We pack small flat electronic parts for customers who load them from reels, and today this is done by hand. We need an automatic taping machine that takes parts from trays, lays them in pocketed carrier tape, heat-seals a cover tape over them and winds the full reel.

1. Quantity: 40 machines a year.
2. Parts: 4.0 x 4.0 mm, up to 1 g, sensitive to static and scratches.
3. Carrier tape to EIA-481: 12 mm wide, pockets 4.35 mm square at 8 mm pitch, each with a 1.5 mm hole in its floor; feed holes at 4 mm. Bend it no tighter than 30 mm radius. Cover tape is 9.3 mm wide.
4. Empty and full reels are 330 mm across with a 13 mm bore.
5. Output: at least 2,000 parts an hour.
6. The operator loads at least 150 parts at a time.
7. Sealing: up to 180 °C, at least 60 N on each edge of the cover tape, each edge's force set on its own. If air or power fails, the heat must leave the tape by itself.
8. A pocket left empty must be noticed before it is sealed.
9. Space: 1,450 mm long, 650 mm deep, 1,300 mm high, with doors shut and reels on.
10. Mass: 125 kg at most; our floor trolley takes no more.
11. Supplies: single-phase 230 V, under 1 kW, and air at 5 bar.
12. Electrical equipment to EN 60204-1, with an emergency stop. Opening the electrical compartment must cut the drives.
13. Works cost: 15,000 dollars a machine.
14. The maker is a small machine-building shop for metalwork. There is no budget for moulds, dies or patterns, and two fitters do all the assembly.

---

**What the pocket and the clock allow**

A 4.0 mm part in a 4.35 mm pocket may miss by ±0.175 mm. 2,000 parts an hour leaves 1.8 s for each. These two numbers govern the pick-up side. On the tape side, the 30 mm bend and the 330 mm reels govern the layout.

**Layout: what moves, and where the reels go**

| Choice | Taken | Weighed | Why it loses |
|---|---|---|---|
| Reaching every part | Trays move lengthwise, head moves crosswise | Head carries both axes | The head would haul a second motor, screw and rail, 0.90 + 0.52 + 0.38 = 1.8 kg before any base, on every crossing |
| Reels | Full reel out on the left, empty reel under the table | One out at each end | The left reel overhangs the 800 mm frame by 390 mm; two make 1,580 mm, over the 1,450 allowed |
| Aligning parts | Close-fitting tray cells and a guided tape | Camera correction | Camera, lighting and setting-up work against the cost aim, and the mechanical play should fit the pocket |
| Sealing drive | One cylinder per edge | One cylinder and a bridge for both | Both edges would share one force setting |
| Table plate | Aluminium, 15 mm | Steel, 15 mm | 52 kg instead of 18 kg; the machine would reach about 139 kg |

The tape leaves the lower reel, passes a 60 mm idler, rises through the table and turns onto the track round a horn of 30 mm radius. The track lips roll up at the exit, with 31 mm radius on the tape's side. No bend is tighter than the standard allows.

**Getting a part into the pocket within ±0.175 mm**

Each tray has 88 cells of 4.15 mm, so a part can lie ±0.075 mm off. Ball plungers push the tray into one corner of its nest, which removes the tray's own play. A pin lets it seat one way round only.

The nozzle stem is ground 0.015 mm under its 5 mm bushes. They span 24 mm, and the tip ends 26.2 mm below them, so it can wander 0.0075 + 0.015 × 26.2/24 = 0.024 mm. It may lean one way at the tray and the other at the tape, so together that is 0.075 + 2 × 0.024 = 0.12 mm either way, leaving 0.05 mm. The stem's turn on its pin could take all of that: with a keyway 0.06 mm wider than the pin, 2.3 mm from the stem's axis, turning opposite ways at tray and tape would move the part's corners 2 × 2 × 0.03/2.3 = 0.05 mm. So the keyway is only 0.02 mm wider than the pin, which brings this down to 0.02 mm and leaves 0.03 mm for the slides and teaching the position. This needs stems ground to their own bushes: f6 in H7 bores can have 0.030 mm of play, and the sum becomes 0.19 mm.

The track groove is 12.35 mm wide. Its 0.35 mm of play would use up that remainder, so a sprung shoe at the nozzle holds the tape against the back wall with about 0.8 N.

**Two slides from one set of parts**

Both axes use a 16 mm ball screw of 10 mm lead and a 200 W servo. At 3,000 rpm that gives 500 mm/s. Thrust is 2π × 0.64 × 0.9 / 0.010 = 362 N. The cells need 158 mm of tray travel and the buffers leave 227 mm. The head needs 116 mm and has 148 mm.

An air slide lowers the nozzle 20 mm. A light spring in the nozzle gives up to 3 mm, so a part feels an estimated 1.3 to 1.8 N instead of the air slide's 50 N.

**Feeding and sealing**

Thirty pins at 4 mm make a wheel of 120 mm circumference, so one 8 mm pocket is 24°. A 100 W servo drives it directly.

Each sealing blade is 32 mm long, four pockets, so every stretch of edge is pressed about four times. A 16 mm cylinder with a 6 mm rod pulls π/4 × (16² − 6²) × 0.5 = 86 N. The lifting spring takes about 19 N at the bottom and the moving weight returns about 4 N, so some 70 N is left before seal friction and pressure losses. Each cylinder has its own regulator. When air or the valves' power fails, the spring still has about 14 N at the top of the stroke, well over the weight.

Two laser spots look up through the pocket holes, three pockets either side of the nozzle. The downstream one checks for the part. The upstream one homes the feed on the pockets themselves.

**Making forty a year without tooling**

| Pieces | Material | Process and what it asks |
|---|---|---|
| Legs, beams | Mild steel S235 tube, 40 x 2 mm | Sawn square, drilled, welded, powder-coated |
| Hood, door, bay sheets | Steel DC01 | Laser-cut, folded where needed; corners relieved for the bends |
| Table, posts, slide bases, brackets | Aluminium 6061-T6 | Milled, anodised; rounded inside corners |
| Track rails | Stainless 420 | Milled, hardened; inside corners of the seal rails' lap and the wheel's pocket rounded against quench cracks |
| Lips | Stainless 304 | Laser-cut and polished; exit ends rolled |
| Spindles, nozzle stem, brake collar | Stainless 304 | Turned; the stem's shank ground to fit its bushes, its keyway milled to fit the pin |
| Trays, tape idler, nozzle tip | Antistatic acetal | Milled or turned |
| Heater blocks, blades, insulators | Brass, tool steel D2, PEEK | Milled; blades hardened and ground |

Screws, rails, servos, cylinders, valves, heaters and controls are bought. The shop makes the structure and the pieces that touch parts and tape.

**Building order for two fitters**

1. Weld and coat the frame, then fit the air units and the wired mounting plate.
2. Bolt the posts to the table from below, and the table to the frame.
3. Build the tray slide on its doweled base.
4. Fit hood, feed motor, pin wheel and rails. A length of tape lines the wheel up before it is locked.
5. Add sealers, cover-tape guide and roller.
6. Build the head slide, then fit reels and controls.
7. Wire and pipe, hang the door, teach positions and test the peel force.

**Check against the brief**

- Volume and shop: no piece needs a mould, die or pattern, so that limit is met. Whether two fitters can build 40 a year is to be tested on the first machines.
- Parts and surfaces: tray and nozzle tip are antistatic acetal; static charge and scratches are to be tested. Suction at an estimated 60 kPa on the 1.6 mm bore is 0.12 N, against 0.01 N for a 1 g part. Placing is ±0.14 mm of ±0.175 before slide error; backlash and the air slide's play must still be summed against the 0.03 mm left, then tested.
- Tape and reels: met. Bends are 30 mm or more, and both arbors are 12.7 mm for the 13 mm bore. A 10.5 mm seat takes the 9.3 mm cover tape.
- Output: to be tested. Two crossings of 0.33 s, four lift strokes of 0.1 s and 0.4 s for gripping and releasing make about 1.5 s, or 2,400 an hour.
- Loading: met, 176 parts against 150.
- Sealing: heaters and insulation are laid out for 200 °C, and about 70 N is expected per edge before losses; both to be tested, and a larger cylinder fitted if under 60 N remains. Separate setting and spring return: met, 14 N against 4 N of weight.
- Empty pockets: the sensor sits before the sealers; detection to be tested.
- Space: met, 1,308 x 578 x 1,145 mm against 1,450 x 650 x 1,300.
- Mass: met by estimate, 105 kg against 125.
- Supplies: met, 850 W at 230 V against 1 kW, and 5 bar.
- Safety: the emergency stop and the door switch both drop the drives' supply. Conformity with EN 60204-1 is to be tested. Guarding of the slides and sealers: missed, as the end of this text explains.
- Cost: not costed; parts and hours must be priced against 15,000 dollars. Served by shared slide parts, bought units, mechanical alignment and no tooling.

Trade-offs I accept, except those marked open:

- At full speed the trays last 176/2,400 h, about 4.4 minutes, before a reload, which may take 176 × (1.8 − 1.5) = 53 s if 2,000 parts an hour are to hold. That is time to swap trays but not to fill them, so each machine comes with a second pair, packed loose, for the operator to fill beforehand. Open: hand-filling a pair within 176 × 1.8 = 317 s, swap included, isn't shown; it must be timed, and a loading aid added if it's slower.
- The track suits 12 mm tape only; its front rails are set by hand and the micrometer only gauges them.
- The nozzle position is taught for each lot of tape.
- Nothing detects a part that sits high in its pocket. Open: a height sensor is needed before the sealers.
- The cover-tape roll hangs in a shallow seat, so a knock can lift it out, and a nearly empty roll may slip there. Open: it needs a keeper, and a set remainder for changing the roll.

Another thing I don't accept: the working area is open for loading, so hands can reach the moving slides and the hot sealers. Before release this needs a risk assessment, a guard over the slides whose switch stops them, and a fixed cover over the sealers, all within the space and the 20 kg still free. Until then safe guarding is missed. Still to be worked out are how the slide guard opens for the trays and clears both slides' travel, how its switch joins the safety relay's two channels, and how the sealer cover lets both tapes, the heater leads and the air hoses through but keeps fingers out. The model doesn't have the slide guard, its switch, the sealer cover, the height sensor or the cover-tape roll's keeper, and of the two pairs of trays it has only the one in the nest.

design.py (build123d, millimetres) builds the pieces and their assembly, and ends with product, the parts list, where each made piece names the folder of its shop programs. Its other words: bodies: what moves as one, the first standing still; joins: how the copies of a body hold; joints: a tree, each at 0 in the pose drawn; stops: copies that meet at the end of a range; couples: gears, screws, belts and cables; followers: pushed along until they touch; springs: their two ends; cables: drawn only; order: each copy with the way it comes from, and how far; show: about six seconds of the product at work; yearly: how many are made in a year; spec: the ratings, loads, sizes and flows of such a product; drives: what moves each axis; tools: tool points with their payload; unit: two parts of one bought reducer or screw; harnesses: wires and cables with their ends, holds and runs, cut to length. Part 1 of 8:

FILE: design.py
"""Automatic component taping machine: parts go from two trays into 12 mm carrier tape, which is heat-sealed and wound."""
import math
from functools import cache
from itertools import groupby, pairwise

from build123d import *


UP, DOWN, LEFT, RIGHT, FRONT, BACK = (0, 0, 1), (0, 0, -1), (-1, 0, 0), (1, 0, 0), (0, -1, 0), (0, 1, 0)
ABOVE, BELOW = (Align.CENTER, Align.CENTER, Align.MIN), (Align.CENTER, Align.CENTER, Align.MAX)
CUT, FLIP = Mode.SUBTRACT, Rot(180, 0, 0)

# Metric screws, by thread
PITCH = {3: 0.5, 4: 0.7, 5: 0.8, 6: 1, 8: 1.25, 10: 1.5}
CORE = {3: 2.5, 4: 3.3, 5: 4.2, 6: 5, 8: 6.8, 10: 8.5}
DRILL_POINT = 0.3  # of 118 degrees, in diameters
CLEAR = {3: 3.4, 4: 4.5, 5: 5.5, 6: 6.6, 8: 9, 10: 11}
COUNTERBORE = {3: 6, 4: 8, 5: 10, 6: 11, 8: 15, 10: 17}
CAP_HEAD = {3: 5.5, 4: 7, 5: 8.5, 6: 10, 8: 13, 10: 16}
SOCKET = {3: 2.5, 4: 3, 5: 4, 6: 5, 8: 6, 10: 8}
SUNK_HEAD = 6.72  # M3, ISO 10642
CLINCH, CLINCH_SHANK = {3: (4.2, 6.3, 1.5), 4: (5.4, 7.9, 2)}, 0.9  # self-clinching nuts: the sheet's hole, the body and its height
CLIP_GROOVE = 0.75  # width for DIN 6799 rings of 4 and 6
G_EIGHTH, G_QUARTER = (9.728, 0.907), (13.157, 1.337)  # pipe threads of ISO 228: diameter and pitch
SMALL_SHAFT = 8
SINK, SHAFT_FLAT = 4.5, 3.5  # a usual counterbore's depth; from the axis to the flat of an 8 mm shaft
BEARINGS = {688: (8, 10.6, 16, 5), 6000: (10, 15.1, 26, 8), 6804: (20, 23.8, 32, 7)}  # bore, inner ring, outside, width

# Frame and table
FRAME_L, FRAME_W, FRAME_H = 800, 550, 650
TUBE, TUBE_WALL, TUBE_R = 40, 2, 3
LEG_X, LEG_Y = (FRAME_L - TUBE) / 2, (FRAME_W - TUBE) / 2
SPAN_L, SPAN_W, SPAN_H = FRAME_L - 2 * TUBE, FRAME_W - 2 * TUBE, FRAME_H - 2 * TUBE
LEGS = [(x, y) for x in (-LEG_X, LEG_X) for y in (-LEG_Y, LEG_Y)]
LEG_TURNS, BEAM_ZS = (0, -90, 90, 180), (TUBE / 2, FRAME_H - TUBE / 2)
RAIL_MIDS = [(0, -LEG_Y), (0, LEG_Y), (-LEG_X, 0), (LEG_X, 0)]
PLUG_T, BOSS_D, BOSS_HOLE, VENT_D = 10, 16, 16.2, 8
SHEET = 2
BAY_X = -136  # outer face of the wall that closes the electrical bay
BAY_L = BAY_X - SHEET + SPAN_L / 2
PARTITION_Y, PARTITION_T = 27, 5
TABLE_T, TABLE_CORNER = 15, 0.5
TABLE_Z = FRAME_H + TABLE_T  # heights named _H count from here
TABLE_SINK = 10.5
TAPE_PORT, TAPE_PORT_SIZE, TAPE_PORT_R = (320, -35), (80, 60), 10
CABLE_PORTS, CABLE_PORT_D = [(320, 116), (320, 66)], 25
HOOD_PORT_X, SMALL_PORT_D, TRAY_PORT, HEAD_PORT, TAKE_UP_PORT = -80, 16, (344, -112), (195, 88), (-348, -8)
SPARE_PORTS = [(-30, 198), (-30, 28), (287, 93), (287, 3), (318, -73)]
TABLE_DOWEL_D, PAIR_PORT_D, BLADE_PORT = 6, 9, (-75, -16)
DOWEL_SLOT_L = TABLE_DOWEL_D + 1  # tray base and reel arm take their second dowel in a slot that points at the first

# Electrical bay: door, switch panel and mounting plate
DOOR_X, DOOR_GAP, DOOR_D, COVER_T = -388, 3, 15, 1.5
DOOR_W, DOOR_H, DOOR_Z = SPAN_W - 2 * DOOR_GAP, 558, 323  # its top swings under the take-up reel
HINGE_D, HINGE_L, HINGE_LUG = 10, 20, 6
HINGE_X, HINGE_Y, HINGE_ZS = DOOR_X - HINGE_LUG, SPAN_W / 2 - HINGE_LUG, (130, 520)
LOCK_Y, LOCK_D, LOCK_FLATS = -198, 19, 16
FOAM_W, FOAM_T, FOAM_SQUEEZE = 9, 6, 2  # the door's folded edge presses into its seal
DOOR_STOP_W, DOOR_STOP_T, DOOR_STOP_R, DOOR_STOP_AT = 25, 3, 5, DOOR_D + FOAM_T - FOAM_SQUEEZE
LOCK_GRIP, CAM_W, CAM_T, CAM_REACH, CAM_SQUARE, CAM_RAMP = DOOR_STOP_AT + DOOR_STOP_T, 16, 4, 30, 7, (5.5, FOAM_SQUEEZE + 0.5)
DOOR_SWITCH_SIZE, DOOR_SWITCH_Y, DOOR_SWITCH_Z, DOOR_SWITCH_HOLES, DOOR_SWITCH_SEAT = (13, 36, 16), -217, 550, 22, 9
SWITCH_PANEL_Y, SWITCH_X = -243, -285
FAN_Z, INLET_Z, MAIN_SWITCH_Z, OUTLET_Z = 125, 260, 400, 530
FAN_CUT, FAN_HOLES, MAIN_SWITCH_CUT, MAIN_SWITCH_HOLES, INLET_CUT, INLET_HOLES = 92, 104, 10, 36, (28, 20, 2), 40
INLET_BODY, INLET_DEPTH, BOOT_ENDS, BOOT_WALL, BOOT_SLOT, BOOT_STRETCH = (27.4, 19.4, 2), 18, (-4, -56), 1.5, (21, 10, 2), 1.2
PLATE_W, PLATE_H, PLATE_T, PLATE_STAND, PLATE_BOSS_D = 450, 510, 5, 12.5, 12  # lower than the door's opening, so that it swings out edge first
PLATE_SCREWS = [(u, v) for u in (-190, 190) for v in (-197, 240)]
DRIVES, DRIVE_HOLES, DRIVE_TALL = [(u, 155) for u in (40, -10, -60)], 156, 143  # tray, head and index
DIN_L, DIN_U, DIN_VS, DIN_H, DIN_SCREWS = 400, -15, (-70, -232), 7.5, (-180, 0, 180)
FIELD_L, FIELD_US, FIELD_V, FIELD_SCREWS, FIELD_TIE_V = 140, (-151, 135), 95, (-55, 55), 215
DUCT_L, DUCT_W, DUCT_H, DUCT_WALL, DUCT_VS, DUCT_END = 400, 30, 80, 1.5, (30, -170), 40
SIDE_DUCT_U, SIDE_DUCT_L, SLOT_PITCH, SLOT_W = DIN_U + (DUCT_L + DUCT_W) / 2 + DUCT_WALL, DUCT_VS[0] - DUCT_VS[1] + DUCT_W, 20, 10
UNIT_GAP, TERMINAL_W, TERMINAL_DROP = 1, 3.5, 9
UNIT_SIZES = {  # width, height, depth, the nose's height, the shoulders' depth, poles
    "PLC": (110, 100, 70, 70, 55, 20),
    "PLC extension": (45, 100, 70, 70, 55, 8),
    "Safety relay": (35, 99, 110, 60, 85, 8),
    "Power supply": (40, 125, 113, 110, 100, 4),
    "Torque controller": (45, 75, 95, 45, 75, 6),
    "Heater relay": (17.5, 89, 61, 45, 44, 2),
    "Contactor": (45, 58, 73, 35, 51, 5),
    "Breaker": (35.6, 85, 68, 45, 44, 2),
    "Circuit protector": (27, 50, 60, 34, 31.5, 5),
    **{name: (TERMINAL_W * poles, 45, 40, 30, 31.5, poles) for name, poles in (
        ("Hood terminals", 24), ("Box terminals", 14), ("Heater terminals", 11), ("Long terminals", 9), ("Short terminals", 4),
        ("Mains distributor", 8), ("Supply distributor", 16))},
}
UNIT_ROW = ["Safety relay-1", "PLC extension-1", "PLC-1", "Power supply-1", "Torque controller-1", "Heater relay-1", "Heater relay-2", "Contactor-1", "Breaker-1"]
FIELD_ROW = {"take-up": ("Short terminals-1", -213), "hood": ("Hood terminals-1", -163), "heaters": ("Heater terminals-1", -101),
             "sensor box": ("Box terminals-1", 90), "valves": ("Long terminals-1", 132), "door": ("Short terminals-2", 195)}
DISTRIBUTOR_ROW = {"+24V": ("Supply distributor-1", -145), "0V": ("Supply distributor-2", -65), "PE": ("Mains distributor-1", 5), "L2": ("Mains distributor-2", 45),
                   "N2": ("Mains distributor-3", 85), "L": ("Mains distributor-4", 125), "N": ("Mains distributor-5", 165)}
PROTECTOR_U, CHANNELS = -189, ("+24V", "HOOD24", "SENSOR24")
REGULATOR_AT, VALVES_AT, EJECTOR_AT = (-170, 300), (-130, 470), (-130, 560)  # y and z on the bay wall
REGULATOR_HOLES, VALVES_HOLES, EJECTOR_HOLES = 54, 92, 80
VALVES, VALVE_W = 5, 16
SEAL_REGULATOR_XS, SEAL_REGULATOR_Z, SEAL_REGULATOR_SIZE, SEAL_REGULATOR_HOLES, SEAL_REGULATOR_FOOT = (-105, -60), 530, (18, 56, 22), 28, 3  # on the partition
FITTING_AXIS, FITTING_L, SWIVEL_OFFSET, SWIVEL_TALL = 8.5, 18.5, 10.5, 22.5  # flow controls on the cylinders' ports
COCK_L, COCK_BORE, COCK_BALL, COCK_STEM, COCK_NECK, PIPE_THREAD_L, SILENCER_THREAD_L = 36, 8, 14, 6, 17, 9, 5
BOX_X, BOX_Z, BOX_SIZE, BOX_HOLES, BOX_SINK, BOX_GLAND = 126, 565, (148, 32, 18), 134, 3, 6  # sensor box, on the partition

# Hood, with the controls in its front
HOOD_X, HOOD_Y, HOOD_W, HOOD_D, HOOD_H = -194, 13, 320, 200, 480
FOOT_OPENING = (274, 150)
HOOD_SCREWS = [(x, HOOD_D / 2 + y) for x in (-146, -49, 49, 146) for y in (-85, 85)] + [(x, HOOD_D / 2) for x in (-146, 146)]
BUTTON_XS, BUTTON_H, BUTTON_HOLE, BUTTON_PROUD = (-294, -244), 163, 16.2, (5, 10)
PANEL_X, PANEL_H, PANEL_W, PANEL_TALL, PANEL_T = -239, 169, 190, 52, 5
PANEL_SCREWS = [(x, 18) for x in (-85, 0, 85)]
SCREEN_H, SCREEN_CASE, SCREEN_GLASS = 309, (264, 182, 55), (216, 136)
SCREEN_SCREWS = [(x, y) for x in (-122, 122) for y in (-81, 81)]
CONTROLLER_XS, CONTROLLER_H = (-287, -202), 438
BUZZER_X, BUZZER_H, BUZZER_HOLES, BUZZER_MOUTH = -66, 450, 44, 6
INDEX_CUT, SEALER_CUT_DROP = (54, 46), 50  # the index motor and the back sealer reach through the front

# Carrier tape, EIA-481: 12 wide, holes of 1.5 at 4, pockets at 8
TAPE_W, TAPE_T, HOLE_PITCH, POCKET_PITCH, HOLE_EDGE, HOLE_ROW = 12, 0.3, 4, 8, 1.75, 5.5
TAPE_BACK = HOLE_ROW + HOLE_EDGE  # from the pockets' line
TAPE_FRONT = TAPE_W - TAPE_BACK
TAPE_PLAY, SEAL_PLAY = 0.35, 0.1  # before the tape, and behind it in the seal rail; the back entry rail's wall is its datum

# Both screw slides: x runs from the motor's flange along the screw, z rises from the base's underside
BASE_T, PAD_T, SUPPORT_AXIS = 10, 5, 25
SCREW_Z = BASE_T + PAD_T + SUPPORT_AXIS
SCREW_D, SCREW_LEAD, SCREW_START, DRIVE_END, JOURNAL, FREE_END = 16, 10, 33, 15, 36, 11
SHOULDER = SCREW_START + DRIVE_END + JOURNAL
FIXED_L, FREE_L, SLEEVE_L, SUPPORT_W, SUPPORT_HOLES, SUPPORT_SEAT = 24, 20, 28, 70, 52, 24  # EK12 and EF12, with two plain holes for M8
SUPPORT_WASHER = (8.4, 15, 1.6)
FIXED_AT = SHOULDER - SLEEVE_L / 2
BUFFER_BORE, BUFFER_D, BUFFER_T, LONG_BUFFER_T, COUPLING_AT = 20, 35, 4, 25, 15
NUT_D, NUT_FLANGE, NUT_FLANGE_D, NUT_BODY, NUT_CIRCLE, NUT_BLOCK, NUT_BLOCK_Y = 28, 10, 48, 37, 38, 40, -25
NUT_BLOCK_TOP = SCREW_Z + NUT_BLOCK / 2
MOTOR_PLATE_T, MOTOR_PLATE_Y, MOTOR_PILOT, MOTOR_CIRCLE, MOTOR_FLANGE = 12, -45, 50, 70, 24
MOTOR_PLATE_SCREWS, DOWEL_SEAT, DOWEL_D, DOWEL_L = (-18.5, 18.5), Pos(MOTOR_PLATE_T / 2, -40, BASE_T), 4, 16
RAIL_W, RAIL_T, RAIL_PITCH, RAIL_SINK = 15, 10, 40, 4.5  # miniature guide 15
RAIL_PIN_D, RAIL_PIN_L, RAIL_PIN_PROUD = 3, 8, 3
GUIDE_L, GUIDE_W, GUIDE_T = 42, 32, 16
GUIDE_TOP = BASE_T + GUIDE_T
GUIDE_SCREWS = [(x, y) for x in (-10, 10) for y in (-12.5, 12.5)]
STRIP_T, STRIP_W, SENSOR_HOLES = 6, 10, (-9.5, 9.5)
TEE_LIP, TEE_W, TEE_DEPTH, SQUARE_NUT_T = 1.2, 6.4, 3.7, 1.8  # for square nuts M3, DIN 562
FLAG_L, FLAG_T, FLAG_SEAT, FLAG_SCREWS = 32, 1, 8, [(-10, 36), (10, 36)]
FLAG_TIP, FLAG_KNEE, FLAG_TOP, FLAG_REACH = 13, 26, 43, 14.2

# Tray slide
TRAY_MOTOR_X, TRAY_SCREW_Y = 398, -159.5
TRAY_SCREW_L, TRAY_BASE_L, TRAY_BASE_YS, TRAY_BASE_SINK = 370, 408, (-85, 45), 6
TRAY_RAIL_L, TRAY_RAIL_AT, TRAY_RAIL_Y = 360, 228, -69.5
TRAY_BASE_SCREWS = [(x, y) for x in (38, 198, 358) for y in (-31.5, 15)]
TRAY_BASE_DOWELS = [(x, -48) for x in (118, 358)]
TRAY_DOWEL_SLOT, TRAY_DOWEL_HOLE = [Pos(x, y, BASE_T) for x, y in TRAY_BASE_DOWELS]
TRAY_AT, TRAY_GUIDES = 319, (-24, 24)
TRAY_STRIP, TRAY_STRIP_AT, TRAY_STRIP_SCREWS, TRAY_SENSORS = (88, 368), (33, 15), (130, 210, 290), (103, 320, 352)
TRAY_COVER_XS, TRAY_COVER_YS, TRAY_COVER_TOP, COVER_SKIRT = (-119.5, 409.5), (-96.5, 48.5), 76, 41
TRAY_COVER_SLOTS = [(47.5, 402, -79, -58.5), (99.5, 368, -38.5, -18)]  # the first ends short of the fold
TRAY_COVER_SCREWS, TRAY_END_SCREWS, END_TAP = (-40, 0, 40), (-50, 10), 8
STAY_AT, STAY_W, STAY_T, STAY_TALL, STAY_SCREWS, STAY_TAPS = 46, 30, 10, 70, (-7, 7), (40, 60)
WING_L, WING_T, PILLARS, PILLAR_L, PILLAR_W, RISER_Y, RISER_L, RISER_SCREWS = 90, 8, (-38, 38), 14, 12, -28, 30, (-10, 10)
DECK_Z, DECK_T, DECK_L, NEST_T, NEST_W, NEST_SCREWS = 79, 8, 188, 10, 31, (-75, -25, 25, 75)
TRAY_Y, TRAY_XS, TRAY_SIZE, TRAY_T, TRAY_CELLS, TRAY_PITCH = -46.5, (-50, 50), 74, 5, 10, 6.4
TRAY_HOLE_D, TRAY_PLAY = 3, 0.2
NEST_PLUNGER, NEST_PLUNGER_H = (3, 7, 1.5), 2.5  # thread, length and ball: two push each tray into a corner of its nest
TRAY_KEY, TRAY_KEY_D, TRAY_KEY_L, TRAY_KEY_PROUD, TRAY_KEY_HOLE = Pos(34, 6.4), 2, 10, 3, 2.5  # a tray seats one way round only
TRAY_HOLES, CELL_W, CELL_DEPTH, LUG_L, LUG_T = [(x, y) for x in (-30, 0, 30) for y in (-32, 32)], 4.15, 2.5, 20, 6
CELL_RELIEF_D, CELL_RELIEF_APART = 1.2, 3.5  # the cells' corners are cut free for the part's

# Head slide, on two posts
POST_X, POST_YS, POST_W, POST_D, POST_H = 275, (46, 136), 40, 80, 260
POST_HOLES, POST_BOLT_HS, POST_SINK, POST_SPARE_H, POST_TAP = (-20, 20), (185, 245), 14, 153, 20
POST_SLOT_W, POST_SLOT_DEPTH, POST_SLOT_H = 8, 10, 40
POST_DOWELS, DOWEL_DEPTH = [(-12, -32), (12, 32)], 10
HEAD_BASE_X, HEAD_MOTOR_Y, HEAD_SCREW_H = POST_X - POST_W / 2, 190, 230
HEAD_SCREW_L, HEAD_BASE_L, HEAD_BASE_YS = 270, 314, (-74, 35)
HEAD_RAIL_L, HEAD_RAIL_AT, HEAD_RAIL_Y = 280, 169, -59
HEAD_BASE_SCREWS = [(HEAD_MOTOR_Y - y - dy, h - HEAD_SCREW_H) for y in POST_YS for dy in POST_HOLES for h in POST_BOLT_HS]
HEAD_SPARE_HOLES, HEAD_SPARE_D, HEAD_PLATE_TOP = [(286, -26), (286, 26), (298, -38)], 5, SCREW_Z + 31
HEAD_AT, RAIL_END_TAPS = 262, 20
HEAD_STRIP, HEAD_STRIP_AT, HEAD_STRIP_SCREWS, HEAD_SENSORS = (57, 294), (HEAD_BASE_YS[1] + STRIP_T, BASE_T / 2), (62, 140, 218), (102, 245, 277)
HEAD_COVER_W, HEAD_COVER_YS, HEAD_COVER_H, HEAD_COVER_END = 75, (HEAD_MOTOR_Y - HEAD_BASE_L - COVER_T, 302.5), 293.5, 87
HEAD_COVER_SCREWS, HEAD_END_SCREWS = (-17.5, 17.5), (-14, 14)
LIFT_Z, LIFT_Y, LIFT_L, LIFT_BODY, LIFT_T, LIFT_STROKE = 57, -62, 60, 15, 23, 20  # air slide 8 x 20
LIFT_SCREWS = [(x, y) for x in (-16.5, 16.5) for y in (-24, 24)]
SEAT_SCREWS, SEAT_TALL, SEAT_SINK = [(-9, -29), (9, -29)], 24, 6
LIFT_SPRING_X, LIFT_SPRING_YS, LIFT_SPRING_Z, LIFT_WIRE, LIFT_COIL = -16.5, (-17, 32.2), 19, 0.6, 5
LIFT_TURNS = 52
ANCHOR_NECK, ANCHOR_THREAD_L, ANCHOR_TAP = 2.6, 5, 6
SWITCH_D, SWITCH_L, SWITCH_DEPTH, SWITCH_RAIL = 4, 22, 2.4, 6  # cylinder switches in round slots
ARM_W, ARM_T, ARM_H, ARM_SCREWS, ARM_REACH, ARM_NOSE = 13, 12, 158, (-6, 9), 81, 8
NOZZLE_X, NOZZLE_Y = HEAD_BASE_X - LIFT_Z - LIFT_T - ARM_W / 2, HEAD_MOTOR_Y - HEAD_AT - ARM_REACH
NOZZLE_SPRING, NOZZLE_GIVE, NOZZLE_DROP, NOZZLE_TOP, NOZZLE_D, NOZZLE_GUIDE, NOZZLE_BUSH = 9, 3, 28, 22, 5, 6, 8
ARM_BOSS, ARM_BOSS_R = 12, 5.5  # under the arm's nose: it sets the two bushes far apart
NOZZLE_STOP, NOZZLE_COLLAR = ARM_BOSS + NOZZLE_GIVE, ARM_BOSS + NOZZLE_SPRING
NOZZLE_GROOVE, BARB_AT, BARB_L, BARB_D, BARB_NECK = 4, 15, 3, 3.4, 2.9  # for a tube of 4 x 2.5
NOZZLE_SHANK, NOZZLE_BORE, BARB_BORE, NOZZLE_BORE_L = NOZZLE_D - 0.015, 2.5, 1.8, 29  # the shank is ground to f6
NOZZLE_BUSH_L, NOZZLE_PIN_D, NOZZLE_PIN_L = 4, 2, 6
KEYWAY_AT, KEYWAY_L, KEYWAY_W, KEYWAY_DEPTH = 9.5, 16, NOZZLE_PIN_D + 0.02, 0.8  # a wider keyway would let the part turn too far for its pocket
TIP_L, TIP_COLLAR, TIP_BORE, TIP_THREAD, TIP_SPIGOT, TIP_NECK, TIP_RELIEF, TIP_TAP = 10.2, 4.5, 1.6, 4, 9.5, 3.1, 1.5, 11

# Track: y counts from the pockets' line, z from the rails' top
LINE_Y, TRACK_H = -25.5, 102
TRACK_END, TRACK_SEAM, TRACK_ENTRY, LAP = -260, 22, 281, 24
TRACK_HALF, TRACK_T, CHANNEL, LIP_EDGE, LIP_T, GROOVE = 22, 15, 3, 13.5, 1, 0.5
TAPE_FLOOR = -LIP_T - GROOVE
TAPE_BEND, TAPE_RISE_X, HORN_R = 30, 284, 7  # EIA-481 bends 12 mm tape no tighter than R30
LEDGE, LIP_SCREW_Y, LIP_HOLE = 17.5, 10.5, 3.2
LEAD_IN_H, LEAD_IN_ANGLE = 0.7, 20  # under the lips' upstream ends
TRACK_POSTS, TRACK_POST_T, TRACK_POST_W, TRACK_POST_SCREWS = (-175, -46, 220), 15, 25, (3, 16)
TRACK_POST_HEAD, TRACK_POST_NOSE = 12, 7
LAP_SCREWS, LAP_SINK, TRACK_SINK, TRACK_SETTING = (4, 16), 3.5, 5, 1
LAP_DOWEL_X, LAP_DOWEL_D, LAP_DOWEL_L = sum(LAP_SCREWS) / 2, 3, 12
LAP_RELIEF = 0.4  # the entry rail's tongue ends short, so that the rails butt only where the tape runs
QUENCH_R = 1  # in the hardened rails' inside corners
ENTRY_LIP, ENTRY_LIP_SCREWS = (TRACK_SEAM, 270), (42, 94, 146, 198, 250)
MIDDLE_LIP, MIDDLE_LIP_SCREWS = (-44, TRACK_SEAM), (-32, 10)
EXIT_LIP, EXIT_LIP_SCREWS = (TRACK_END, -138), (-241, -199, -157)
EXIT_HORN_L, EXIT_HORN_ANGLE = 15, 30  # both lips end rolled up at R30; the tape leaves them at 27 degrees for a full reel
EXIT_HORN_AT = (EXIT_LIP[1] - EXIT_LIP[0]) / 2 - EXIT_HORN_L  # from the lips' middle
SEAL_LIP_END, SEAL_LIP_Y, SEAL_LIP_TAPER, SEAL_LIP_SCREW = -79, 6.2, 9, -88  # the back lip runs on behind the blade, over the tape's rim
WHEEL_LIP_SCREWS = (EXIT_LIP_SCREWS[2], SEAL_LIP_SCREW)
WHEEL_COVER, WHEEL_COVER_T, WHEEL_COVER_SCREWS, WHEEL_COVER_SLOT_Y = (-245, -173), 3, (-234, -184), 13
GAUGE_X, GAUGE_Z = -230, -8
STEM_D, SLEEVE_D, SPINDLE_D, SPINDLE_OUT, MICROMETER_PITCH, MICROMETER_RANGE = 9.5, 10.5, 5, 25, 0.5, [-4.5, 2]  # micrometer head

# Where the nozzle sets the part down, a sprung shoe under the front lip keeps the tape against the back rail
SHOE_L, SHOE_W, SHOE_T, SHOE_R, SHOE_LEAD_IN = 24, 6.5, 4.9, 2.2, (4, 1)
SHOE_PROUD, SHOE_TRAVEL, SHOE_PLAY, SHOE_BORE, SHOE_BORE_L = 0.25, 1, 0.1, 2.8, 4.5
SHOE_Y, SHOE_Z, SHOE_SPRING = -TAPE_FRONT + SHOE_PROUD, -LIP_T - SHOE_PLAY - SHOE_T, SHOE_BORE_L + SHOE_TRAVEL

# Two fine laser spots look up through the pockets' holes of 1.5: one finds the part in a filled pocket; the other finds each empty
# pocket's hole, which homes the index on the pockets themselves and shows the tape's end
EYE_XS = (NOZZLE_X - 3 * POCKET_PITCH, NOZZLE_X + 3 * POCKET_PITCH)
EYE_Z, EYE_W, EYE_YS, EYE_L, EYE_HOLES = -22.5, 10, (-7, 20), 16, [(-4, -13), (17, -13)]
EYE_PLATE_X, EYE_PLATE_W, EYE_PLATE_T = sum(EYE_XS) / 2, EYE_XS[1] - EYE_XS[0] - EYE_W, 2
EYE_PLATE_YS, EYE_PLATE_DROP, EYE_PLATE_SCREWS = (-9, TRACK_HALF), 26, [(-7, 16), (7, 16)]

# Pin wheel
PINS, PIN_D, PIN_HEAD, PIN_ROOT, PIN_HOLE, PIN_PROUD = 30, 1, 1.42, 2.5, 3.2, 1.5
WHEEL_PITCH_R = PINS * HOLE_PITCH / (2 * math.pi)
WHEEL_R, WHEEL_T, WHEEL_HUB, WHEEL_HUB_D, PIN_SHANK = 18.9, 4, 19, 16, PIN_D - 0.02  # the pins are bonded in with retaining compound, down to their shoulders
WHEEL_ROOM, WHEEL_ROOM_D = HOLE_ROW + WHEEL_T / 2 + 0.5, 2 * (WHEEL_R + PIN_PROUD + 0.6)
HUB_ROOM_D, PIN_SLOT_L = WHEEL_HUB_D + 4, 24
INDEX_X = NOZZLE_X - 47 * POCKET_PITCH - HOLE_PITCH / 2  # a pocket stands under the nozzle when a pin is upright
INDEX_Z = round(TAPE_FLOOR + TAPE_T / 2 - WHEEL_PITCH_R, 2)
INDEX_H = TRACK_H + INDEX_Z
INDEX_BRACKET_W, INDEX_BRACKET_T, INDEX_BRACKET_SCREWS = 44, HOOD_Y - LINE_Y - TRACK_HALF - 0.5, (-14, 14)
INDEX_PILOT, INDEX_CIRCLE, INDEX_FLANGE, INDEX_BRACKET_TOP = 30, 46, 6, 20
GUARD_W, GUARD_DROP, GUARD_TOP, GUARD_T, GUARD_WALL, GUARD_SCREWS = 48, 31, 5, 22, 2, [(-14, -26), (14, -26)]

# Sealing units: y runs outward from the pockets' line
SEAL_X, SEAL_W, SEAL_REACH, SEAL_STROKE = -110, 62, 53.5, 5
SEAL_BASE_T, SEAL_BASE_SCREWS, SEAL_BASE_SINK = 10, (-26.5, 26.5), 8
COLUMNS, COLUMN_D, COLUMN_TOP, SEAL_TOP_T = [(-19, 40.5), (19, 40.5)], 8, 71, 6
CYLINDER_Y, CYLINDER_W, CYLINDER_L, CYLINDER_SCREWS = 44, 29, 28, [(-10, -10), (10, -10)]
COLUMN_GROUND, COLUMN_FOOT, COLUMN_TAP = COLUMN_D - 0.01, COLUMN_D + 0.03, 7  # g6, and s6 where it is pressed through the base
SEAL_INNER, SEAL_STEP, SEAL_TONGUE, SLIDER_BACK, COLUMN_SINK = 2.5, 27, 36, 51, 3
ROD_OUT, LINK_STUD, LINK_THREAD, LINK_NECK, LINK_RELIEF = 10.5, 6, 14, 2.3, 1.5
LINK_D, LINK_SETTING, LINK_TAP, TOMMY_D, TOMMY_Z = 6, 1.5, 8, 1.5, 20
SLIDER_Z, SLIDER_T, SHELF_Z, SHELF_T, SHELF_SCREWS = 39, 26, 48, 8, [(-25, 18), (0, 18), (25, 18)]
SEAM_SETTING, TOP_SLOT = 2.5, (21, 10)
INSULATOR_T, BLOCK_SCREWS = 12, [(-13, 17.5), (13, 17.5)]
INSULATOR_SINK, INSULATOR_SINK_D, INSULATOR_RIM, BLOCK_PLAY = 7, 10, 1.5, 0.03
BLOCK_WASHER, DISC_SPRING, DISC_SPRING_SET = (4.3, 9, 0.8), (4.2, 8, 0.4), 0.5  # two disc springs keep 150 N on each screw, hot or cold
BLOCK_L, BLOCK_TALL, BLOCK_FACE, BLOCK_BACK = 50, 28, 6.8, 22
BLOCK_Z = SHELF_Z - INSULATOR_T - BLOCK_TALL
HEATER_AT, PROBE_AT, FUSE_AT, KEEPER_AT = (16, 5.5), (11, 12), (11.2, 22.5), (17, 22.5)  # y and z in the block
HEATER_D, HEATER_L, HEATER_PROUD, BUSH_D, BUSH_L = 6.5, 50, 3, 15, 45
BUSH_SEAT = BUSH_D + 0.03  # the ball bushes are bonded in: a press would take their play
FUSE_BORE, FUSE_L, FUSE_NOSE, FUSE_NOSE_D, KEEPER_WASHER = 6.1, 18, 3, 4, (3.2, 7, 0.5)
LEAD_CLIP_BORE, LEAD_CLIP_W, LEAD_CLIP_T, LEAD_CLIP_REACH, LEAD_SPACER = 5, 7, 1, 9, (3.2, 6, 6)
BLADE_L, BLADE_T, BLADE_TALL, BLADE_EDGE, BLADE_SCREWS = 32, 3, 26, 0.5, [(-8, 20), (8, 20)]
BLADE_SINK = 2  # the blade's screws go in from behind the block, between spring and columns
BLADE_Z = TAPE_FLOOR + 0.1 + SEAL_STROKE  # set to stop 0.1 short of the rail, so that it bears on the two tapes, 0.36 thick

# Cover tape: payoff roller, side guide and press rod
ROLLER_X, ROLLER_H, ROLLER_D, ROLLER_L, ROLLER_GAP = -27.5, 300, 20, 49, 6
ROLLER_PLATE_L, ROLLER_PLATE_W, ROLLER_PLATE_T, ROLLER_PLATE_SCREWS, ROLLER_BEARINGS = 35, 21, 8, [(-19, -5), (-19, 5)], (0, 41)
ROLLER_SEAT = 15.985  # N7
ROLLER_BORE, ROLLER_CLIP, ROLLER_TAP = 14.5, ROLLER_BEARINGS[1] + BEARINGS[688][3], 10
ROLLER_GROOVE, ROLLER_GROOVE_W = 7.6, 0.9  # DIN 471, 8 x 0.8: it goes on along the axis, inside the roller
ROLLER_WEB, ROLLER_WEB_BORE, DRAG_D, DRAG_PLAY, DRAG_WASHER_T = (7, 12), 9, 14, 0.1, 1
DRAG_THREAD, DRAG_SCREW_L, DRAG_TAP, DRAG_SET = 5, 10, 20, 36  # the screw's tip is set between 39 and 31, by a key in the spindle's end
DRAG_SLOT_W, DRAG_BAR_W = 1.4, 1.1
CORE_SEAT_D, CORE_SEAT_W, CORE_SEAT_AT = 17.5, 10.5, HOOD_Y - ROLLER_PLATE_T - ROLLER_GAP - LINE_Y  # for a roll 9.3 wide, over the pockets' line
SEAT_FACING_W, SEAT_FACING_T = 10, 0.5  # silicone tape, so that a nearly empty roll still turns the brake
SEAT_ROOT_D = CORE_SEAT_D - 2 * SEAT_FACING_T
GUIDE_X, GUIDE_BLOCK_W, GUIDE_BLOCK_TOP, BAR_Z, PUSH_Z = -20, 22, 40, 12.5, 29
GUIDE_BACK, GUIDE_FRONT, GUIDE_FOOT_SCREWS, GUIDE_FOOT_SINK = (18.5, 42.5), (-56.5, -30.5), (-5.5, 5.5), 6.5
CHEEK_YS, CHEEK_T, CHEEK_BORE = (9, -20), 7, 10.1
BAR_BORE, BAR_D, BAR_L, PUSH_BORE, PUSH_D, PUSH_POCKET_D = 10, 9.98, GUIDE_BACK[1] - GUIDE_FRONT[0], 8, 7.96, 5.5
GUIDE_SET_SCREWS = [(23, BAR_Z, 5), (-36, BAR_Z, 5), (-51, PUSH_Z, STEM_D / 2)]  # y, z and the radius that each bears on
PUSH_ROD_L, PUSH_POCKET, GUIDE_PLUG = 62, 10, 8
GUIDE_SPRING = (GUIDE_FRONT[0] + SPINDLE_OUT + PUSH_ROD_L - PUSH_POCKET, GUIDE_BACK[1] - GUIDE_PLUG)
PRESS_X, PRESS_Z, PRESS_ROD, PRESS_SCREWS = -70, 1.45, (-53.5, 38), [(-61, LEDGE), (-53.5, LEDGE)]  # the rod clears the two tapes by less than 0.1
PRESS_TONGUE_W, PRESS_TONGUE_H, PRESS_NOTCH_W, PRESS_NOTCH_R, PRESS_NOTCHES = 9, 3, 9.2, 3.2, (3.2, 1.3)  # it lies in a notch of each rail
PRESS_BORE, PRESS_D, PRESS_XS, PRESS_YS, PRESS_T, PRESS_SINK = 5, 5.03, (-8, 21), (7.5, 21), 10, 3.5

# Reels, EIA-481: 330 across, bore 13
REEL_D, REEL_BORE, REEL_HUB, REEL_GAP, REEL_FLANGE = 330, 13, 75, 12.4, 3
REEL_W = REEL_GAP + 2 * REEL_FLANGE
REEL_Y = LINE_Y + TAPE_BACK - TAPE_W / 2 + REEL_W / 2  # its back face
REEL_PILOT, REEL_CIRCLE, REEL_KEYWAYS, REEL_KEYWAY_AT, REEL_KEYWAY = 30, 50, 3, 6, (9, 3)
REEL_SLOT_W, REEL_SLOTS = 15, [(0, 48, 133), (90, 33, 103), (180, 33, 103), (270, 33, 103)]  # angle to the key, from, to
ARBOR_D, ARBOR_L, KEY_ANGLE, KEY_AT, KEY_L, DETENT_AT = 12.7, 56, 75, 29, 40, REEL_W + 0.95
TAKE_UP_X, TAKE_UP_H, GEARHEAD, GEARHEAD_L, GEARHEAD_OFFSET = -625, 95, 60, 50, 10
REEL_ARM_L, REEL_ARM_T, REEL_ARM_R, REEL_ARM_BORE, REEL_ARM_X, REEL_ARM_SCREWS = 320, 10, 5, 24.5, -345, (-20, 0, 20)
REEL_LEG_W, REEL_LEG_R, REEL_LEG_DOWELS, REEL_LEG_TAP = 35, 10, 23, 12  # it stands on the table and spares the hood's sheet
REEL_LEG_AT = REEL_ARM_L - (GEARHEAD + REEL_LEG_W) / 2
ARBOR_HUB, ARBOR_HUB_D, ARBOR_SOCKET, ARBOR_LEAD, ARBOR_TIP_D, KEY_W, KEY_DEPTH, KEY_PRESS = 17, 20, 22, 5, 6, 2, 2, 0.04
KEY_BLADE, KEY_SHOULDER = 1.4, 1.8  # what stands out of the arbor fits the narrowest key slot of EIA-481, 1.5
PAYOFF_X, PAYOFF_Z = 110, 362
PAYOFF_L, PAYOFF_SPIGOT, PAYOFF_FLANGE, PAYOFF_CIRCLE, PAYOFF_BEARINGS = 32, 13, 6, 54, (4, 25)
PAYOFF_SEAT = 31.98  # N7
PAYOFF_D, PAYOFF_SPIGOT_D, PAYOFF_FLANGE_D, PAYOFF_BORE, SPACER_BORE = 42, 30, 66, 21, 29
PAYOFF_SHAFT, PAYOFF_SHOULDER = BEARINGS[6804][0], 23
FELT_T, FELT_GAP, COLLAR_T, COLLAR_D, PAYOFF_TAIL = 2, 1.9, 7, 30, 34
BRAKE_RING_T, BRAKE_BORE, BRAKE_GAP, BRAKE_CIRCLE, BRAKE_SPRINGS, BRAKE_POCKET_D, BRAKE_POCKET = 4, 20.5, 1, 25, 3, 3.5, 5
BRAKE_PIN_D, BRAKE_PIN_L, BRAKE_PIN_PROUD, BRAKE_PIN_HOLE = 2, 8, 4, 2.2  # the pin stays in the ring at the lightest setting

# Bolt circles: diameter, count and the first screw's angle
MOTOR_BOLTS, NUT_BOLTS, INDEX_BOLTS = (MOTOR_CIRCLE, 4, 45), (NUT_CIRCLE, 4, 45), (INDEX_CIRCLE, 2, 135)
PAYOFF_BOLTS, REEL_BOLTS = (PAYOFF_CIRCLE, 2, 135), (REEL_CIRCLE, REEL_KEYWAYS, KEY_ANGLE + 180 / REEL_KEYWAYS)

# The idler keeps the tape off the edge of the table's port
IDLER_D, IDLER_FLANGE_D, IDLER_RELIEF_D, IDLER_W, IDLER_GAP, IDLER_RELIEF, IDLER_GROOVE = 2 * TAPE_BEND, 65, 52, 18, TAPE_W + 0.6, 8.5, 6
IDLER_X, IDLER_Z, IDLER_POST_D, IDLER_JOURNAL, IDLER_NOSE, IDLER_TAP = TAPE_RISE_X - IDLER_D / 2, 585, 14, SMALL_SHAFT - 0.1, REEL_W + 3, 10

# What holds and earths the wiring
IN_TABLE, PORT_BUSH_L, PORT_BUSH_PRESS = TABLE_Z - TABLE_T / 2, 8, 0.4
GROMMET_Z, GROMMET_D, LEAD_HOLES, LEAD_HOLE_D, LEAD_LIP_D = 622, 20, [(-195, 126), (-172, 206)], 10, 12
HOOD_SIDE, HOOD_ROOF, POST_SIDE = HOOD_X + HOOD_W / 2 - SHEET, TABLE_Z + HOOD_H - SHEET, POST_X + POST_W / 2
TIE_BASE_W, TIE_BASE_T, TIE_STAND_T, TIE_SADDLE_T, TIE_SADDLE_FLOOR, TIE_SADDLE_TAP = 19, 5, 35, 6.5, 1.5, 6
CLIP_BORE, CLIP_AXIS, MOTOR_BORE = 12, 8.5, 11.5
STUD_FLANGE, STUD_L, RING_T, LOCK_WASHER_T = 2, 12, 0.8, 0.5


def seat(point, out):
    """A place at a point, with z along out; y stays upright where it can."""
    across = {LEFT: FRONT, RIGHT: BACK, BACK: LEFT}.get(out, RIGHT)
    return Location(Plane(origin=point, x_dir=across, z_dir=out))


def seats(points, out):
    return [seat(point, out) for point in points]


def lying(point, out, along):
    """A place on a face, with x along a given way."""
    return Location(Plane(origin=point, x_dir=along, z_dir=out))


def level(points, z, out=UP):
    return seats([(x, y, z) for x, y in points], out)


def ring(circle, count, start, z=0):
    """Places on a bolt circle."""
    return [Rot(0, 0, start + 360 * k / count) * Pos(circle / 2, 0, z) for k in range(count)]


def pair(apart):
    return (-apart / 2, apart / 2)


def within(frames, places):
    return [frame * place for frame in frames for place in places]


def flipped(places):
    return [place * FLIP for place in places]


def free_at(screw_length):
    """The middle of a screw's free support."""
    return SCREW_START + screw_length - 5


def rail_holes(length, middle=0):
    return [middle - length / 2 + RAIL_PITCH * (k + 0.5) for k in range(length // RAIL_PITCH)]


def rail_pins(holes, y):
    """Where the dowels stand on a base that its guide rail is pushed against"""
    return [Pos(x, y - (RAIL_W + RAIL_PIN_D) / 2, BASE_T) for x in holes[1::2]]


def size_of(copy):
    return UNIT_SIZES[copy.rpartition("-")[0]]


def under_table(*places):
    """Places by x, y and the angle of the cable."""
    return [Pos(x, y, FRAME_H) * Rot(0, 0, angle) * FLIP for x, y, angle in places]


def on_hood_side(*places):
    """Places inside the hood by y, z and the way of the cable."""
    return [lying((HOOD_SIDE, y, z), LEFT, along) for y, z, along in places]


# Where the modules stand
ON_TABLE = Pos(0, 0, TABLE_Z)
HOOD = ON_TABLE * Pos(HOOD_X, HOOD_Y)
HOOD_FACE = seat((0, HOOD_Y, TABLE_Z), FRONT)
TRACK = ON_TABLE * Pos(0, LINE_Y, TRACK_H)
SEALERS = [TRACK * Pos(SEAL_X, 0) * Rot(0, 0, angle) for angle in (0, 180)]
GUIDE = TRACK * Pos(GUIDE_X, 0)
SHOE = TRACK * Pos(NOZZLE_X, SHOE_Y, SHOE_Z)
SHOE_SEAT = SHOE * seat((0, -SHOE_W - SHOE_TRAVEL, SHOE_T / 2), BACK)
MICROMETERS = [GUIDE * seat((0, GUIDE_FRONT[0], PUSH_Z), FRONT), TRACK * seat((GAUGE_X, -TRACK_HALF, GAUGE_Z), FRONT)]
INDEX = HOOD_FACE * Pos(INDEX_X, INDEX_H)
WHEEL = TRACK * seat((INDEX_X, HOLE_ROW, INDEX_Z), FRONT)
ROLLER_PLATE = HOOD_FACE * Pos(ROLLER_X, ROLLER_H)
ROLLER = ROLLER_PLATE * Pos(0, 0, ROLLER_PLATE_T + ROLLER_GAP)
TAKE_UP = HOOD_FACE * Pos(TAKE_UP_X, TAKE_UP_H)
PAYOFF = seat((PAYOFF_X, PARTITION_Y, PAYOFF_Z), FRONT)
IDLER = seat((IDLER_X, REEL_Y, IDLER_Z), FRONT)
SENSOR_BOX = seat((BOX_X, PARTITION_Y, BOX_Z), FRONT)
EYE_PLATE = TRACK * Pos(EYE_PLATE_X, 0, -TRACK_T)
EYES = [TRACK * Pos(x, 0, EYE_Z) for x in EYE_XS]
REELS = seats([(TAKE_UP_X, REEL_Y, TABLE_Z + TAKE_UP_H + GEARHEAD_OFFSET), (PAYOFF_X, REEL_Y, PAYOFF_Z)], FRONT)
TRAY_SLIDE = Location(Plane(origin=(TRAY_MOTOR_X, TRAY_SCREW_Y, TABLE_Z), x_dir=LEFT, z_dir=UP))
HEAD_SLIDE = Location(Plane(origin=(HEAD_BASE_X, HEAD_MOTOR_Y, TABLE_Z + HEAD_SCREW_H), x_dir=FRONT, z_dir=LEFT))
SLIDES = [TRAY_SLIDE, HEAD_SLIDE]
SCREW_AXES = within(SLIDES, [seat((0, 0, SCREW_Z), RIGHT)])
SCREW_LS = (TRAY_SCREW_L, HEAD_SCREW_L)
TRAY_STOP, HEAD_STOP = [free_at(length) - FREE_L / 2 - t for length, t in zip(SCREW_LS, (LONG_BUFFER_T, BUFFER_T))]
STRIPS = [TRAY_SLIDE * Pos(0, *TRAY_STRIP_AT), HEAD_SLIDE * Pos(0, *HEAD_STRIP_AT)]
SADDLE = TRAY_SLIDE * Pos(TRAY_AT, 0)
CARRIAGE = HEAD_SLIDE * Pos(HEAD_AT, 0)
LIFT = CARRIAGE * Pos(0, LIFT_Y, LIFT_Z)
ARM = ON_TABLE * Pos(NOZZLE_X, NOZZLE_Y + ARM_REACH, ARM_H)
NOZZLE = ON_TABLE * Pos(NOZZLE_X, NOZZLE_Y, ARM_H)
HEAD_COVER = ON_TABLE * Pos(HEAD_BASE_X, 0, HEAD_COVER_H)
TRAY_COVER = TRAY_SLIDE * Pos(0, 0, TRAY_COVER_TOP)
BRAKE = PAYOFF * Pos(0, 0, -PAYOFF_SPIGOT - FELT_GAP)
COLLAR = BRAKE * Pos(0, 0, -BRAKE_RING_T - BRAKE_GAP)
SEAL_REGULATORS = seats([(x, PARTITION_Y, SEAL_REGULATOR_Z) for x in SEAL_REGULATOR_XS], FRONT)
BAY_WALL = seat((BAY_X, 0, 0), RIGHT)
SWITCH_PANEL = seat((SWITCH_X, SWITCH_PANEL_Y, 0), FRONT)
PLATE = seat((BAY_X - SHEET - PLATE_STAND - PLATE_T, 0, FRAME_H / 2), LEFT)
DOOR = seat((DOOR_X, 0, DOOR_Z), LEFT)
LOCK = DOOR * Pos(-LOCK_Y, 0)
DOOR_STOP = DOOR * Pos(0, 0, -DOOR_STOP_AT)
DOOR_SWITCH = Pos(-DOOR_SWITCH_Y, DOOR_SWITCH_Z - DOOR_Z)

MAIN_SWITCH = SWITCH_PANEL * Pos(0, MAIN_SWITCH_Z)
LOWER_ROW = [("Circuit protector-1", PROTECTOR_U), *DISTRIBUTOR_ROW.values()]
UNIT_WIDTHS = [size_of(copy)[0] + UNIT_GAP for copy in UNIT_ROW]
ON_RAILS = {**{copy: Pos(DIN_U - DIN_L / 2 + sum(UNIT_WIDTHS[:k]) + UNIT_WIDTHS[k] / 2, DIN_VS[0], DIN_H) for k, copy in enumerate(UNIT_ROW)},
            **{copy: Pos(u, FIELD_V, DIN_H) for copy, u in FIELD_ROW.values()},
            **{copy: Pos(u, DIN_VS[1], DIN_H) for copy, u in LOWER_ROW}}
REGULATOR, VALVE_BLOCK, EJECTOR = within([BAY_WALL], level([REGULATOR_AT, VALVES_AT, EJECTOR_AT], 0))
SLIDE_MOTORS = [SCREW_AXES[0] * Rot(0, 0, -90), SCREW_AXES[1]]
CONTROLLERS = [HOOD_FACE * Pos(x, CONTROLLER_H) for x in CONTROLLER_XS]
BUZZER = HOOD_FACE * Pos(BUZZER_X, BUZZER_H, -SHEET)
BUTTONS = [HOOD_FACE * Pos(x, BUTTON_H, PANEL_T) for x in BUTTON_XS]
SCREEN = HOOD_FACE * Pos(HOOD_X, SCREEN_H, -SHEET)
CYLINDERS = within(SEALERS, [Pos(0, CYLINDER_Y, -SEAL_BASE_T)])
BLOCKS = within(SEALERS, [Pos(0, 0, BLOCK_Z)])
BLADES = within(SEALERS, [Pos(0, BLOCK_FACE, BLADE_Z)])
NUTS = [axis * Pos(0, 0, at - NUT_BLOCK / 2) * Rot(0, 0, angle) for axis, at, angle in zip(SCREW_AXES, (TRAY_AT, HEAD_AT), (0, 180))]  # their nipples face the open sides
FREE_ENDS = [axis * Pos(0, 0, SCREW_START + length - FREE_END) for axis, length in zip(SCREW_AXES, SCREW_LS)]
SUPPORTS = [slide * Pos(x, 0, BASE_T) for slide, length in zip(SLIDES, SCREW_LS) for x in (FIXED_AT, free_at(length))]
RAILS = [TRAY_SLIDE * Pos(0, TRAY_RAIL_Y, BASE_T), HEAD_SLIDE * Pos(0, HEAD_RAIL_Y, BASE_T)]
SENSORS = [strip * Pos(x, 0) for strip, xs in zip(STRIPS, (TRAY_SENSORS, HEAD_SENSORS)) for x in xs]
FLAGS = [strip * Pos(at, -FLAG_SEAT) for strip, at in zip(STRIPS, (TRAY_AT, HEAD_AT))]

NUT_LIMIT = FIXED_AT + FIXED_L / 2 + BUFFER_T + NUT_FLANGE + NUT_BLOCK / 2
TRAY_RANGE = [TRAY_AT + NUT_BLOCK / 2 - TRAY_STOP, TRAY_AT - NUT_LIMIT]
HEAD_RANGE = [HEAD_AT + NUT_BLOCK / 2 - HEAD_STOP, HEAD_AT - NUT_LIMIT]

# Holes that two pieces share
AIR_SCREWS = [(y + dy, z) for (y, z), apart in ((REGULATOR_AT, REGULATOR_HOLES), (VALVES_AT, VALVES_HOLES), (EJECTOR_AT, EJECTOR_HOLES)) for dy in pair(apart)]
FAN_SCREWS = [(x, z + dz) for z in (FAN_Z, OUTLET_Z) for x in pair(FAN_HOLES) for dz in pair(FAN_HOLES)]
INLET_SCREWS = [(x, INLET_Z) for x in pair(INLET_HOLES)]
MAIN_SWITCH_SCREWS = [(x, y) for x in pair(MAIN_SWITCH_HOLES) for y in pair(MAIN_SWITCH_HOLES)]
DRIVE_SCREWS = [(u, v + dv) for u, v in DRIVES for dv in pair(DRIVE_HOLES)]
DIN_PLACES, FIELD_PLACES = [Pos(DIN_U, v) for v in DIN_VS], [Pos(u, FIELD_V) for u in FIELD_US]
RAIL_SCREWS = within(DIN_PLACES, [Pos(u, 0) for u in DIN_SCREWS]) + within(FIELD_PLACES, [Pos(u, 0) for u in FIELD_SCREWS])
DUCT_PLACES, SIDE_DUCT = [Pos(DIN_U, v) for v in DUCT_VS], Pos(SIDE_DUCT_U, sum(DUCT_VS) / 2) * Rot(0, 0, 90)
DUCT_SCREWS = within(DUCT_PLACES, [Pos(u, 0) for u in pair(DUCT_L - 2 * DUCT_END)]) + [SIDE_DUCT * Pos(u, 0) for u in pair(SIDE_DUCT_L - 2 * DUCT_END)]
POST_SCREWS = [(POST_X, y + dy) for y in POST_YS for dy in POST_HOLES]
REEL_FOOT = Pos(TAKE_UP_X + REEL_LEG_AT, HOOD_Y - REEL_ARM_T / 2)
REEL_SOLE = seat((REEL_LEG_AT, -TAKE_UP_H, REEL_ARM_T / 2), FRONT)
REEL_DOWEL_SLOT, REEL_DOWEL_HOLE = [REEL_SOLE * Pos(x, 0) for x in pair(REEL_LEG_DOWELS)]
TABLE_DOWELS = (level([(POST_X + dx, y + dy) for y in POST_YS for dx, dy in POST_DOWELS] + [(TRAY_MOTOR_X - x, TRAY_SCREW_Y - y) for x, y in TRAY_BASE_DOWELS], 0)
                + [REEL_FOOT * Pos(x, 0) for x in pair(REEL_LEG_DOWELS)])
RAIL_PINS = [rail_pins(rail_holes(TRAY_RAIL_L, TRAY_RAIL_AT), TRAY_RAIL_Y), rail_pins(rail_holes(HEAD_RAIL_L, HEAD_RAIL_AT), HEAD_RAIL_Y)]
GREASE_SEAT = Rot(0, 0, -22.5) * seat((NUT_FLANGE_D / 2, 0, -NUT_FLANGE / 2), RIGHT)
TRACK_FOOT_SCREWS = [(x, LINE_Y + y) for x in TRACK_POSTS for y in TRACK_POST_SCREWS] + [(INDEX_X + x, HOOD_Y - INDEX_BRACKET_T / 2) for x in INDEX_BRACKET_SCREWS]
TRAY_COVER_HOLES = (level([(MOTOR_PLATE_T / 2, y) for y in TRAY_COVER_SCREWS], 0)
                    + seats([(STAY_AT, TRAY_COVER_YS[0], z - TRAY_COVER_TOP) for z in STAY_TAPS], FRONT)
                    + seats([(TRAY_COVER_XS[1], y, BASE_T / 2 - TRAY_COVER_TOP) for y in TRAY_END_SCREWS], RIGHT))
LIFT_PORTS = seats([(-NUT_BLOCK / 2, y, LIFT_BODY / 2) for y in pair(24)], LEFT)
CYLINDER_PORTS = seats([(CYLINDER_W / 2, 0, z) for z in (-7, -21)], RIGHT)
TRACK_POST_SPARES = [Pos(x, -TRACK_HALF - TRACK_POST_NOSE / 2, TRACK_H - TRACK_T) for x in pair(9)]
WHEEL_SEAT = seat((INDEX_X, 0, INDEX_Z), BACK)
NOZZLE_MOUTH = seat((0, 0, -NOZZLE_DROP), DOWN)
KEYWAY = seat((0, KEYWAY_DEPTH - NOZZLE_SHANK / 2, KEYWAY_AT), FRONT)
NOZZLE_PIN = seat((0, -ARM_REACH - ARM_NOSE, ARM_T / 2), FRONT)
LIFT_RISE = HEAD_SCREW_H + LIFT_Y - ARM_H  # from the arm's underside to the air slide's middle
SEAT_HOLES = seats([(-ARM_W / 2, x, LIFT_RISE + y) for x, y in SEAT_SCREWS], LEFT)
UPPER_ANCHOR, LOWER_ANCHOR = Pos(LIFT_SPRING_X, LIFT_Y + LIFT_SPRING_YS[1], LIFT_Z), seat((ARM_W / 2, -LIFT_SPRING_X, LIFT_RISE + LIFT_SPRING_YS[0]), RIGHT)
LIFT_SWITCHES = [lying((NUT_BLOCK / 2 + SWITCH_RAIL, 16 - drop, LIFT_BODY / 2 + z), RIGHT, DOWN) for drop, z in ((0, 3), (LIFT_STROKE, -3))]  # up and down
BLADE_SWITCH = seat((0, -CYLINDER_W / 2, -CYLINDER_L / 2), FRONT) * Rot(0, 0, 180)
CYLINDER_SWITCHES = within(CYLINDERS, [BLADE_SWITCH]) + within([LIFT], LIFT_SWITCHES)
PAYOFF_SCREWS = ring(*PAYOFF_BOLTS, PAYOFF_FLANGE)
BRAKE_POCKETS, BRAKE_PIN = ring(BRAKE_CIRCLE, BRAKE_SPRINGS, 60), Rot(0, 0, 120) * Pos(BRAKE_CIRCLE / 2, 0)
BLADE_HOLES = seats([(x, BLOCK_BACK, BLADE_Z + z - BLOCK_Z) for x, z in BLADE_SCREWS], BACK)
BLOCK_SCREW_SEATS = within(SEALERS, level(BLOCK_SCREWS, SHELF_Z - INSULATOR_SINK))
LEAD_ENDS = (LEFT, RIGHT)  # of the back and the front sealer, which is turned round: all leads leave downstream, away from the cover tape
LEAD_CLIP_SEATS = [lying((out[0] * SEAL_W / 2, 25, SHELF_T / 2), out, FRONT) for out in LEAD_ENDS]
EYE_SCREWS = [seat((out[0] * EYE_PLATE_W / 2, y, TRACK_T + EYE_Z + z), out) for out in (LEFT, RIGHT) for y, z in EYE_HOLES]
TRAY_KEYS = [Pos(x, 0, NEST_T) * TRAY_KEY for x in TRAY_XS]
TRAY_SIDES = [(x, out) for x, outward in zip(TRAY_XS, (LEFT, RIGHT)) for out in (outward, BACK)]
NEST_PLUNGERS = [seat((x, 0, NEST_T + NEST_PLUNGER_H), out) * Pos(0, 0, TRAY_SIZE / 2) * FLIP for x, out in TRAY_SIDES]  # on the trays' edges
